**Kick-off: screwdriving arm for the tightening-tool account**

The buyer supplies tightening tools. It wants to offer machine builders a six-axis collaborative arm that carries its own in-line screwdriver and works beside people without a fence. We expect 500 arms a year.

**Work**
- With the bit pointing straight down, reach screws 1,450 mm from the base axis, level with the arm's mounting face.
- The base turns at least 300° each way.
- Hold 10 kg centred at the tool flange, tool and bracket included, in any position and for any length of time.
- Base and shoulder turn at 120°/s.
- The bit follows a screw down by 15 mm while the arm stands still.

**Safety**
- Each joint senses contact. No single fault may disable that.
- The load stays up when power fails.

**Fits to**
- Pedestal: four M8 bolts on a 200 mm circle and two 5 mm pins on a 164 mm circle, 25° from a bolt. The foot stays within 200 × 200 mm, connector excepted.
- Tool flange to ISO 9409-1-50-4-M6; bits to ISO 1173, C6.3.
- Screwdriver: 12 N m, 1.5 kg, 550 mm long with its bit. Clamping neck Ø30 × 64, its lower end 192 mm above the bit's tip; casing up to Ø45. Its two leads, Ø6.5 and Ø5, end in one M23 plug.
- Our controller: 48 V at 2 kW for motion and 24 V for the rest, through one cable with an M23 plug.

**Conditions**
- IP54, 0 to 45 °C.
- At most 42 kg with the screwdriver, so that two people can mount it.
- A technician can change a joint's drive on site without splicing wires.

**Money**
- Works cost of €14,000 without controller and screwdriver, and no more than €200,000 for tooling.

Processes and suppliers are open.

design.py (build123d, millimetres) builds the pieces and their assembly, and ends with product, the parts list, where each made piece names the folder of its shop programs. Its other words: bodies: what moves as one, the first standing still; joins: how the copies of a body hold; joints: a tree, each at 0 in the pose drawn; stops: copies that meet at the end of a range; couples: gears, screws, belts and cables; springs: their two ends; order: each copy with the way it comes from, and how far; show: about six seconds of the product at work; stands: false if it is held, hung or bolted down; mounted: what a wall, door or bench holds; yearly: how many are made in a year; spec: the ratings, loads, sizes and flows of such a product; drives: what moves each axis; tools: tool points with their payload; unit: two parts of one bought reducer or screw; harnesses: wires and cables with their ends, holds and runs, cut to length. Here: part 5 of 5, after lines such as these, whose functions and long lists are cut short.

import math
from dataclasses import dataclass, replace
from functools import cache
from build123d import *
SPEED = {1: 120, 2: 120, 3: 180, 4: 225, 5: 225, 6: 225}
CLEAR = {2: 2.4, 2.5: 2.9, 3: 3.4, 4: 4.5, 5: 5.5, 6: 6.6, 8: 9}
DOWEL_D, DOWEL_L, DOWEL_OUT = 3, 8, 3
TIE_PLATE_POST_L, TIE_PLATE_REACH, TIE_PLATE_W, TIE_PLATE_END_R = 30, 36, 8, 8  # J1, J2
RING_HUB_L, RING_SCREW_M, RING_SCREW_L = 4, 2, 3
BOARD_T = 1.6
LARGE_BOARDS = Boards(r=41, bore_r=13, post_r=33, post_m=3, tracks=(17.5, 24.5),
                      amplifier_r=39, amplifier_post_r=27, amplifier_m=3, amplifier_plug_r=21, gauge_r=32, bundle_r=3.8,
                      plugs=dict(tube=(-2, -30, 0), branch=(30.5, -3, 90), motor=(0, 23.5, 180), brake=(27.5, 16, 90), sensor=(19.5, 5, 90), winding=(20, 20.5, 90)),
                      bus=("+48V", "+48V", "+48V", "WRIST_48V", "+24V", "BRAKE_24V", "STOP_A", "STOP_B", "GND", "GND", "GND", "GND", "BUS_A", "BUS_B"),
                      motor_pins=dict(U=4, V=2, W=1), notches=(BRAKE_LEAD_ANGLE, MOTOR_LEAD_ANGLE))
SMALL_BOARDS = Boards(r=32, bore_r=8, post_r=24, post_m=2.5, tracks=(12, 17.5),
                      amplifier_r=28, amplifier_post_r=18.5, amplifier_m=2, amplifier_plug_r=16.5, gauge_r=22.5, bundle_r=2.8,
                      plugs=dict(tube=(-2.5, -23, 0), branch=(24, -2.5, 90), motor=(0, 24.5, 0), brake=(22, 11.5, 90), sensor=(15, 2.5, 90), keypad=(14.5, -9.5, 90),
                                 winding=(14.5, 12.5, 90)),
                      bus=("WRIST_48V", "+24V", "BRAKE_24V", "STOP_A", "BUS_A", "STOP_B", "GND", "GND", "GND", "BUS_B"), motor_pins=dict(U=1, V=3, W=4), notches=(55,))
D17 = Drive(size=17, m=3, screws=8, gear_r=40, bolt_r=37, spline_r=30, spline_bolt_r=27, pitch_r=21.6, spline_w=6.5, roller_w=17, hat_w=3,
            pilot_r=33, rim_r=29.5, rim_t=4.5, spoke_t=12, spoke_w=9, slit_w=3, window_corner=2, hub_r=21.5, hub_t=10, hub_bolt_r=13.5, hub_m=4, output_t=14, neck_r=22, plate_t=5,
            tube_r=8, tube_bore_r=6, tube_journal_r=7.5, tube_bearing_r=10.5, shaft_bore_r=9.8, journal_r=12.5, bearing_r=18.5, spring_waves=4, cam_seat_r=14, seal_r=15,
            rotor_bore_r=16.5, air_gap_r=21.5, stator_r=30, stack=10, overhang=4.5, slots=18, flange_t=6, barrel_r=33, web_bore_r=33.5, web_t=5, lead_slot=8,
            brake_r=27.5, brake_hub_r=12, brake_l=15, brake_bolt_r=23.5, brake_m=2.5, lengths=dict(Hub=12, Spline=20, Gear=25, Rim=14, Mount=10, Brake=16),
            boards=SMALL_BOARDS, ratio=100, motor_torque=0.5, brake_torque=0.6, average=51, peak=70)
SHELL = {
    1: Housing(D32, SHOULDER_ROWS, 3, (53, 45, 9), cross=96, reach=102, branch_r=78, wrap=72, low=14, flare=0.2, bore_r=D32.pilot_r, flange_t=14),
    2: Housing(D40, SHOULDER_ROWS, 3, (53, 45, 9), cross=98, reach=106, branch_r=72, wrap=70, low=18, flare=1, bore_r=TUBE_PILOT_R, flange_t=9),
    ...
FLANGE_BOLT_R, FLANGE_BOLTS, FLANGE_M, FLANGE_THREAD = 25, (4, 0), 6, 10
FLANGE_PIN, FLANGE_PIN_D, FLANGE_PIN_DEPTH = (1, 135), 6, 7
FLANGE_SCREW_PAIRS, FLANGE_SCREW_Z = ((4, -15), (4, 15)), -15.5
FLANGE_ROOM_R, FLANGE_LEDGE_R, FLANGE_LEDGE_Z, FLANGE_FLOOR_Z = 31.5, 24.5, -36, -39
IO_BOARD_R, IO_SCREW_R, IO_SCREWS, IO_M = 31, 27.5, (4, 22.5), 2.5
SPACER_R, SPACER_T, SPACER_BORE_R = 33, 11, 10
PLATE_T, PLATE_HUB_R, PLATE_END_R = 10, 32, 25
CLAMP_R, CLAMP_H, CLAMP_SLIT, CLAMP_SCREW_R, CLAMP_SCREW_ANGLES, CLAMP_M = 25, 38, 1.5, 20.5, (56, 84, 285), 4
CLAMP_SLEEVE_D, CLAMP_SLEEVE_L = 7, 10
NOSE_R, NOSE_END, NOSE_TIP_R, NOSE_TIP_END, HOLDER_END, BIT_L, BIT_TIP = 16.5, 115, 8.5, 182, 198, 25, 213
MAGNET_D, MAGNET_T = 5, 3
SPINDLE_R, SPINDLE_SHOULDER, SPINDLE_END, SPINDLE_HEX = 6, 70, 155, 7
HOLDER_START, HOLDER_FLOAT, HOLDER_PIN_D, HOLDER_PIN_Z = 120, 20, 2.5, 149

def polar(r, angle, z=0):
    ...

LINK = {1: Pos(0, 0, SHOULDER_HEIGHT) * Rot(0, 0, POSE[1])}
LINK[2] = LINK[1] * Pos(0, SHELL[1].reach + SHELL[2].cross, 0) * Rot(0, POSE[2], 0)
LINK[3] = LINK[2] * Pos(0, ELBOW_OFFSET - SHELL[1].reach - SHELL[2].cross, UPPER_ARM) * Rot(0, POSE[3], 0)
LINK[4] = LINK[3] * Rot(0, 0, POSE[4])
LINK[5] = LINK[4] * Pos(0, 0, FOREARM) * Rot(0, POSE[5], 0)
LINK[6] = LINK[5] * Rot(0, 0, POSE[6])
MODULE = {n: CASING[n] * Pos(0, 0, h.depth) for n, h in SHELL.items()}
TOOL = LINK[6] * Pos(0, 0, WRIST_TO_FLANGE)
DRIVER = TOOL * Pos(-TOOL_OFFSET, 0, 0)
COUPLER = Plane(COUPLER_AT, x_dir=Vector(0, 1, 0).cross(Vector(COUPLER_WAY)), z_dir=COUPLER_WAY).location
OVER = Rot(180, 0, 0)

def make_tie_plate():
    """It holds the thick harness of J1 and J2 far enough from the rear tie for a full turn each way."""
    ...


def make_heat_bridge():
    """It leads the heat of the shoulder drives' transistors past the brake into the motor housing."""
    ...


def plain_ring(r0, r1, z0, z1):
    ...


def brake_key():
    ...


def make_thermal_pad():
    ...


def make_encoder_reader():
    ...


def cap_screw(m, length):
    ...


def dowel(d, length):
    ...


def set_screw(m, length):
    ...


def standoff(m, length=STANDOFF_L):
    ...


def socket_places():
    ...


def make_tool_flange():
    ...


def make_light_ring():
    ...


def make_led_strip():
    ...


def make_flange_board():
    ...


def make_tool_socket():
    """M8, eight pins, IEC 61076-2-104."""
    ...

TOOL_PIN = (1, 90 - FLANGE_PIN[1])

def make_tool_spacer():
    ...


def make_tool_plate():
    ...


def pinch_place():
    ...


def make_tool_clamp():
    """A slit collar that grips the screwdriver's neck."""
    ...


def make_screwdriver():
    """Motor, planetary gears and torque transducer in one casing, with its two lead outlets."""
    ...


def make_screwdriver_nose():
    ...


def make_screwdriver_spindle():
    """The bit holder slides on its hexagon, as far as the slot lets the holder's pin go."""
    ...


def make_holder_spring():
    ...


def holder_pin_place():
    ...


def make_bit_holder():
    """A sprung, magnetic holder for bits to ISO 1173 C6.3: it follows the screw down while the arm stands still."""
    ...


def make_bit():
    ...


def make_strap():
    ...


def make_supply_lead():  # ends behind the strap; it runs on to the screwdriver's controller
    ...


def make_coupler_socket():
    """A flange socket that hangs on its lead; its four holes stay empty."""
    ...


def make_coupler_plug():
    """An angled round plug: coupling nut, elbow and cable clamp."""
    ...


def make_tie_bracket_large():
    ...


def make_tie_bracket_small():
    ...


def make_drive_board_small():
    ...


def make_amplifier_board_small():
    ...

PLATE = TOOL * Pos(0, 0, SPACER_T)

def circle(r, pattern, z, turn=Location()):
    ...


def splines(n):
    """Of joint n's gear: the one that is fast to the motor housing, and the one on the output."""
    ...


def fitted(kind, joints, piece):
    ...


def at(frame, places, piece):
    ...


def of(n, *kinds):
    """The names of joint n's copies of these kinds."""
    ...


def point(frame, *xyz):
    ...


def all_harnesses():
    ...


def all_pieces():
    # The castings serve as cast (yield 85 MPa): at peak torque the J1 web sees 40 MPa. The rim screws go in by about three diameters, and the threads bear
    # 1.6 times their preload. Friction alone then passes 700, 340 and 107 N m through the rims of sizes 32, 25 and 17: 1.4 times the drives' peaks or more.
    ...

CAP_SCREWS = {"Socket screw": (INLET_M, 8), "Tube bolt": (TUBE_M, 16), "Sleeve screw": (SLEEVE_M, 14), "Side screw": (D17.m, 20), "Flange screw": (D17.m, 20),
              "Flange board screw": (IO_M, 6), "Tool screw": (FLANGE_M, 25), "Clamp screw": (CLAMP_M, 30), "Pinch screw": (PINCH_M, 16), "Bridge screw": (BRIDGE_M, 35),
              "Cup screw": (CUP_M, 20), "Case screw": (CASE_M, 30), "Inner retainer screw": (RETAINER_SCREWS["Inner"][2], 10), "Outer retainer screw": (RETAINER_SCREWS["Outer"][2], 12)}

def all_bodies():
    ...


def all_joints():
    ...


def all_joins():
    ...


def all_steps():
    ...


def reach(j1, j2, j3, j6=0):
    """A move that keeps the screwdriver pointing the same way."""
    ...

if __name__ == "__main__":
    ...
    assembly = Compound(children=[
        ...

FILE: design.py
        *fitted("Standoff", (1, 2, 3), standoff(LARGE_BOARDS.post_m)),  # Standoff large
        *fitted("Board screw", (1, 2, 3), cap_screw(LARGE_BOARDS.post_m, 6)),  # Board screw large
        *fitted("Amplifier screw", (1, 2, 3), cap_screw(LARGE_BOARDS.amplifier_m, 6)),  # Amplifier screw large
        *fitted("Bracket post", (1, 2, 3), standoff(LARGE_BOARDS.post_m)),  # Bracket post large
        *fitted("Tie bracket", (1, 2, 3), make_tie_bracket_large()),  # Tie bracket large
        *fitted("Drive board", (4, 5, 6), make_drive_board_small()),  # Drive board small
        *fitted("Amplifier board", (4, 5, 6), make_amplifier_board_small()),  # Amplifier board small
        *fitted("Standoff", (4, 5, 6), standoff(SMALL_BOARDS.post_m)),  # Standoff small
        *fitted("Board screw", (4, 5, 6), cap_screw(SMALL_BOARDS.post_m, 6)),  # Board screw small
        *fitted("Amplifier screw", (4, 5, 6), cap_screw(SMALL_BOARDS.amplifier_m, 6)),  # Amplifier screw small
        *fitted("Bracket post", (4, 5, 6), standoff(SMALL_BOARDS.post_m)),  # Bracket post small
        *fitted("Tie bracket", (4, 5, 6), make_tie_bracket_small()),  # Tie bracket small
        *fitted("Heat bridge", SHELL, make_heat_bridge()),  # Heat bridge
        *fitted("Bridge screw", SHELL, cap_screw(*CAP_SCREWS["Bridge screw"])),  # Bridge screw
        *fitted("Thermal pad", SHELL, make_thermal_pad()),  # Thermal pad
        *fitted("Encoder reader", SHELL, make_encoder_reader()),  # Encoder reader
        *fitted("Tie plate", SHELL, make_tie_plate()),  # Tie plate
        *fitted("Tie plate post", SHELL, standoff(LARGE_BOARDS.amplifier_m, TIE_PLATE_POST_L)),  # Tie plate post
        *fitted("Brake key", SHELL, brake_key()),  # Brake key
        *fitted("Motor ring screw", SHELL, set_screw(RING_SCREW_M, RING_SCREW_L)),  # Motor ring screw
        *fitted("Output ring screw", SHELL, set_screw(RING_SCREW_M, RING_SCREW_L)),  # Output ring screw
        *fitted("Mount dowel", SHELL, dowel(DOWEL_D, DOWEL_L)),  # Mount dowel
        MODULE[6] * make_tool_flange(),  # Tool flange-1
        *at(MODULE[6], [p for pair in FLANGE_SCREW_PAIRS for p in circle(D17.bolt_r, pair, FLANGE_SCREW_Z, OVER)], cap_screw(*CAP_SCREWS["Flange screw"])),  # Flange screw
        MODULE[6] * make_light_ring(),  # Light ring-1
        MODULE[6] * make_led_strip(),  # LED strip-1
        MODULE[6] * Pos(0, 0, FLANGE_LEDGE_Z) * make_flange_board(),  # Flange board-1
        *at(MODULE[6], circle(IO_SCREW_R, IO_SCREWS, FLANGE_LEDGE_Z + BOARD_T), cap_screw(*CAP_SCREWS["Flange board screw"])),  # Flange board screw
        *at(MODULE[6], socket_places(), make_tool_socket()),  # Tool socket
        TOOL * make_tool_spacer(),  # Tool spacer-1
        PLATE * make_tool_plate(),  # Tool plate-1
        TOOL * Pos(polar(FLANGE_BOLT_R, TOOL_PIN[1], 1 - FLANGE_PIN_DEPTH)) * dowel(FLANGE_PIN_D, 24),  # Tool pin-1
        *at(PLATE, circle(FLANGE_BOLT_R, FLANGE_BOLTS, PLATE_T - FLANGE_M + 1), cap_screw(*CAP_SCREWS["Tool screw"])),  # Tool screw
        DRIVER * Pos(0, 0, SPACER_T) * make_tool_clamp(),  # Tool clamp-1
        *at(DRIVER, [Pos(polar(CLAMP_SCREW_R, a, SPACER_T + PLATE_T)) for a in CLAMP_SCREW_ANGLES],
            plain_ring(CLEAR[CLAMP_M] / 2, CLAMP_SLEEVE_D / 2, 0, CLAMP_SLEEVE_L)),  # Clamp sleeve
        *at(DRIVER, [Pos(polar(CLAMP_SCREW_R, a, SPACER_T + PLATE_T + CLAMP_SLEEVE_L)) for a in CLAMP_SCREW_ANGLES], cap_screw(*CAP_SCREWS["Clamp screw"])),  # Clamp screw
        DRIVER * Pos(0, 0, SPACER_T) * pinch_place() * cap_screw(*CAP_SCREWS["Pinch screw"]),  # Pinch screw-1
        DRIVER * make_screwdriver(),  # Screwdriver-1
        DRIVER * make_screwdriver_spindle(),  # Screwdriver spindle-1
        DRIVER * Pos(0, 0, SPINDLE_SHOULDER) * make_holder_spring(),  # Holder spring-1
        DRIVER * make_bit_holder(),  # Bit holder-1
        DRIVER * holder_pin_place() * dowel(HOLDER_PIN_D, 10),  # Holder pin-1
        DRIVER * make_screwdriver_nose(),  # Screwdriver nose-1
        DRIVER * Pos(0, 0, BIT_TIP - BIT_L - MAGNET_T) * plain_ring(0, MAGNET_D / 2, 0, MAGNET_T),  # Bit magnet-1
        DRIVER * Pos(0, 0, BIT_TIP - BIT_L) * make_bit(),  # Bit-1
        LINK[4] * make_strap(),  # Strap-1
        LINK[4] * make_supply_lead(),  # Supply lead-1
        LINK[4] * COUPLER * make_coupler_socket(),  # Coupler socket-1
        LINK[4] * COUPLER * make_coupler_plug(),  # Coupler plug-1
    ])

product = {
    "name": "Six-axis collaborative arm with screwdriver",
    "yearly": 500,
    "pieces": all_pieces(),
    "bodies": all_bodies(),
    "joins": all_joins(),
    "joints": all_joints(),
    "stops": [{"joint": "float", "at": end, "between": ["Holder pin-1", "Screwdriver spindle-1"]} for end in (0, HOLDER_FLOAT)],
    "springs": [{"copy": "Holder spring-1", "from": ["spindle", point(DRIVER, 0, 0, SPINDLE_SHOULDER)], "to": ["bit", point(DRIVER, 0, 0, HOLDER_START)]}],
    "couples": [{"follows": f"J{n} rotor", "drive": f"J{n}", "ratio": SHELL[n].drive.turns * (-1 if n <= 2 else 1),
                 "between": of(n, "Wave generator", splines(n)[0 if n <= 2 else 1]), "unit": True} for n in SHELL],
    "drives": [*[{"joint": f"J{n}", "by": of(n, "Stator", "Rotor"), "rated": h.drive.rated, "peak": h.drive.peak, "speed": SPEED[n], "brake": True} for n, h in SHELL.items()],
               {"joint": "spindle", "by": ["Screwdriver-1", "Screwdriver spindle-1"], "rated": 6, "peak": 12, "speed": 4800}],
    # The payload includes the screwdriver and its mount. Each drive holds it without end at full reach.
    "tools": [{"on": "Tool flange-1", "at": point(TOOL, 0, 0, 0), "payload_kg": 10}],
    "harnesses": all_harnesses(),
    "order": all_steps(),
    "show": [
        {"move": reach(0, 2.5, -0.5) | {"float": 12}, "seconds": 0.5},
        {"move": {"spindle": 1080, "float": 2}, "seconds": 0.6},
        {"move": reach(0, -3, -4) | {"float": 0}, "seconds": 0.5},
        {"move": {"J1": 25, "J2": 15, "J3": -50, "J4": 35, "J5": -38, "J6": 60}, "seconds": 1.2},
        {"move": reach(50, 30, -22, 30), "seconds": 1.1},
        {"move": reach(50, 32, -21.5, 30) | {"float": 12}, "seconds": 0.5},
        {"move": {"spindle": 2160, "float": 2}, "seconds": 0.6},
        {"move": reach(0, 0, 0) | {"float": 0}, "seconds": 1.4},
    ],
    "spec": {"grams": 37800,
             "volts": 48, "mates": [["Tool flange-1", "PCD 50"], ["Foot-1", "PCD 200"]]},
    "stands": False,
    "mounted": ["Foot-1"],
}
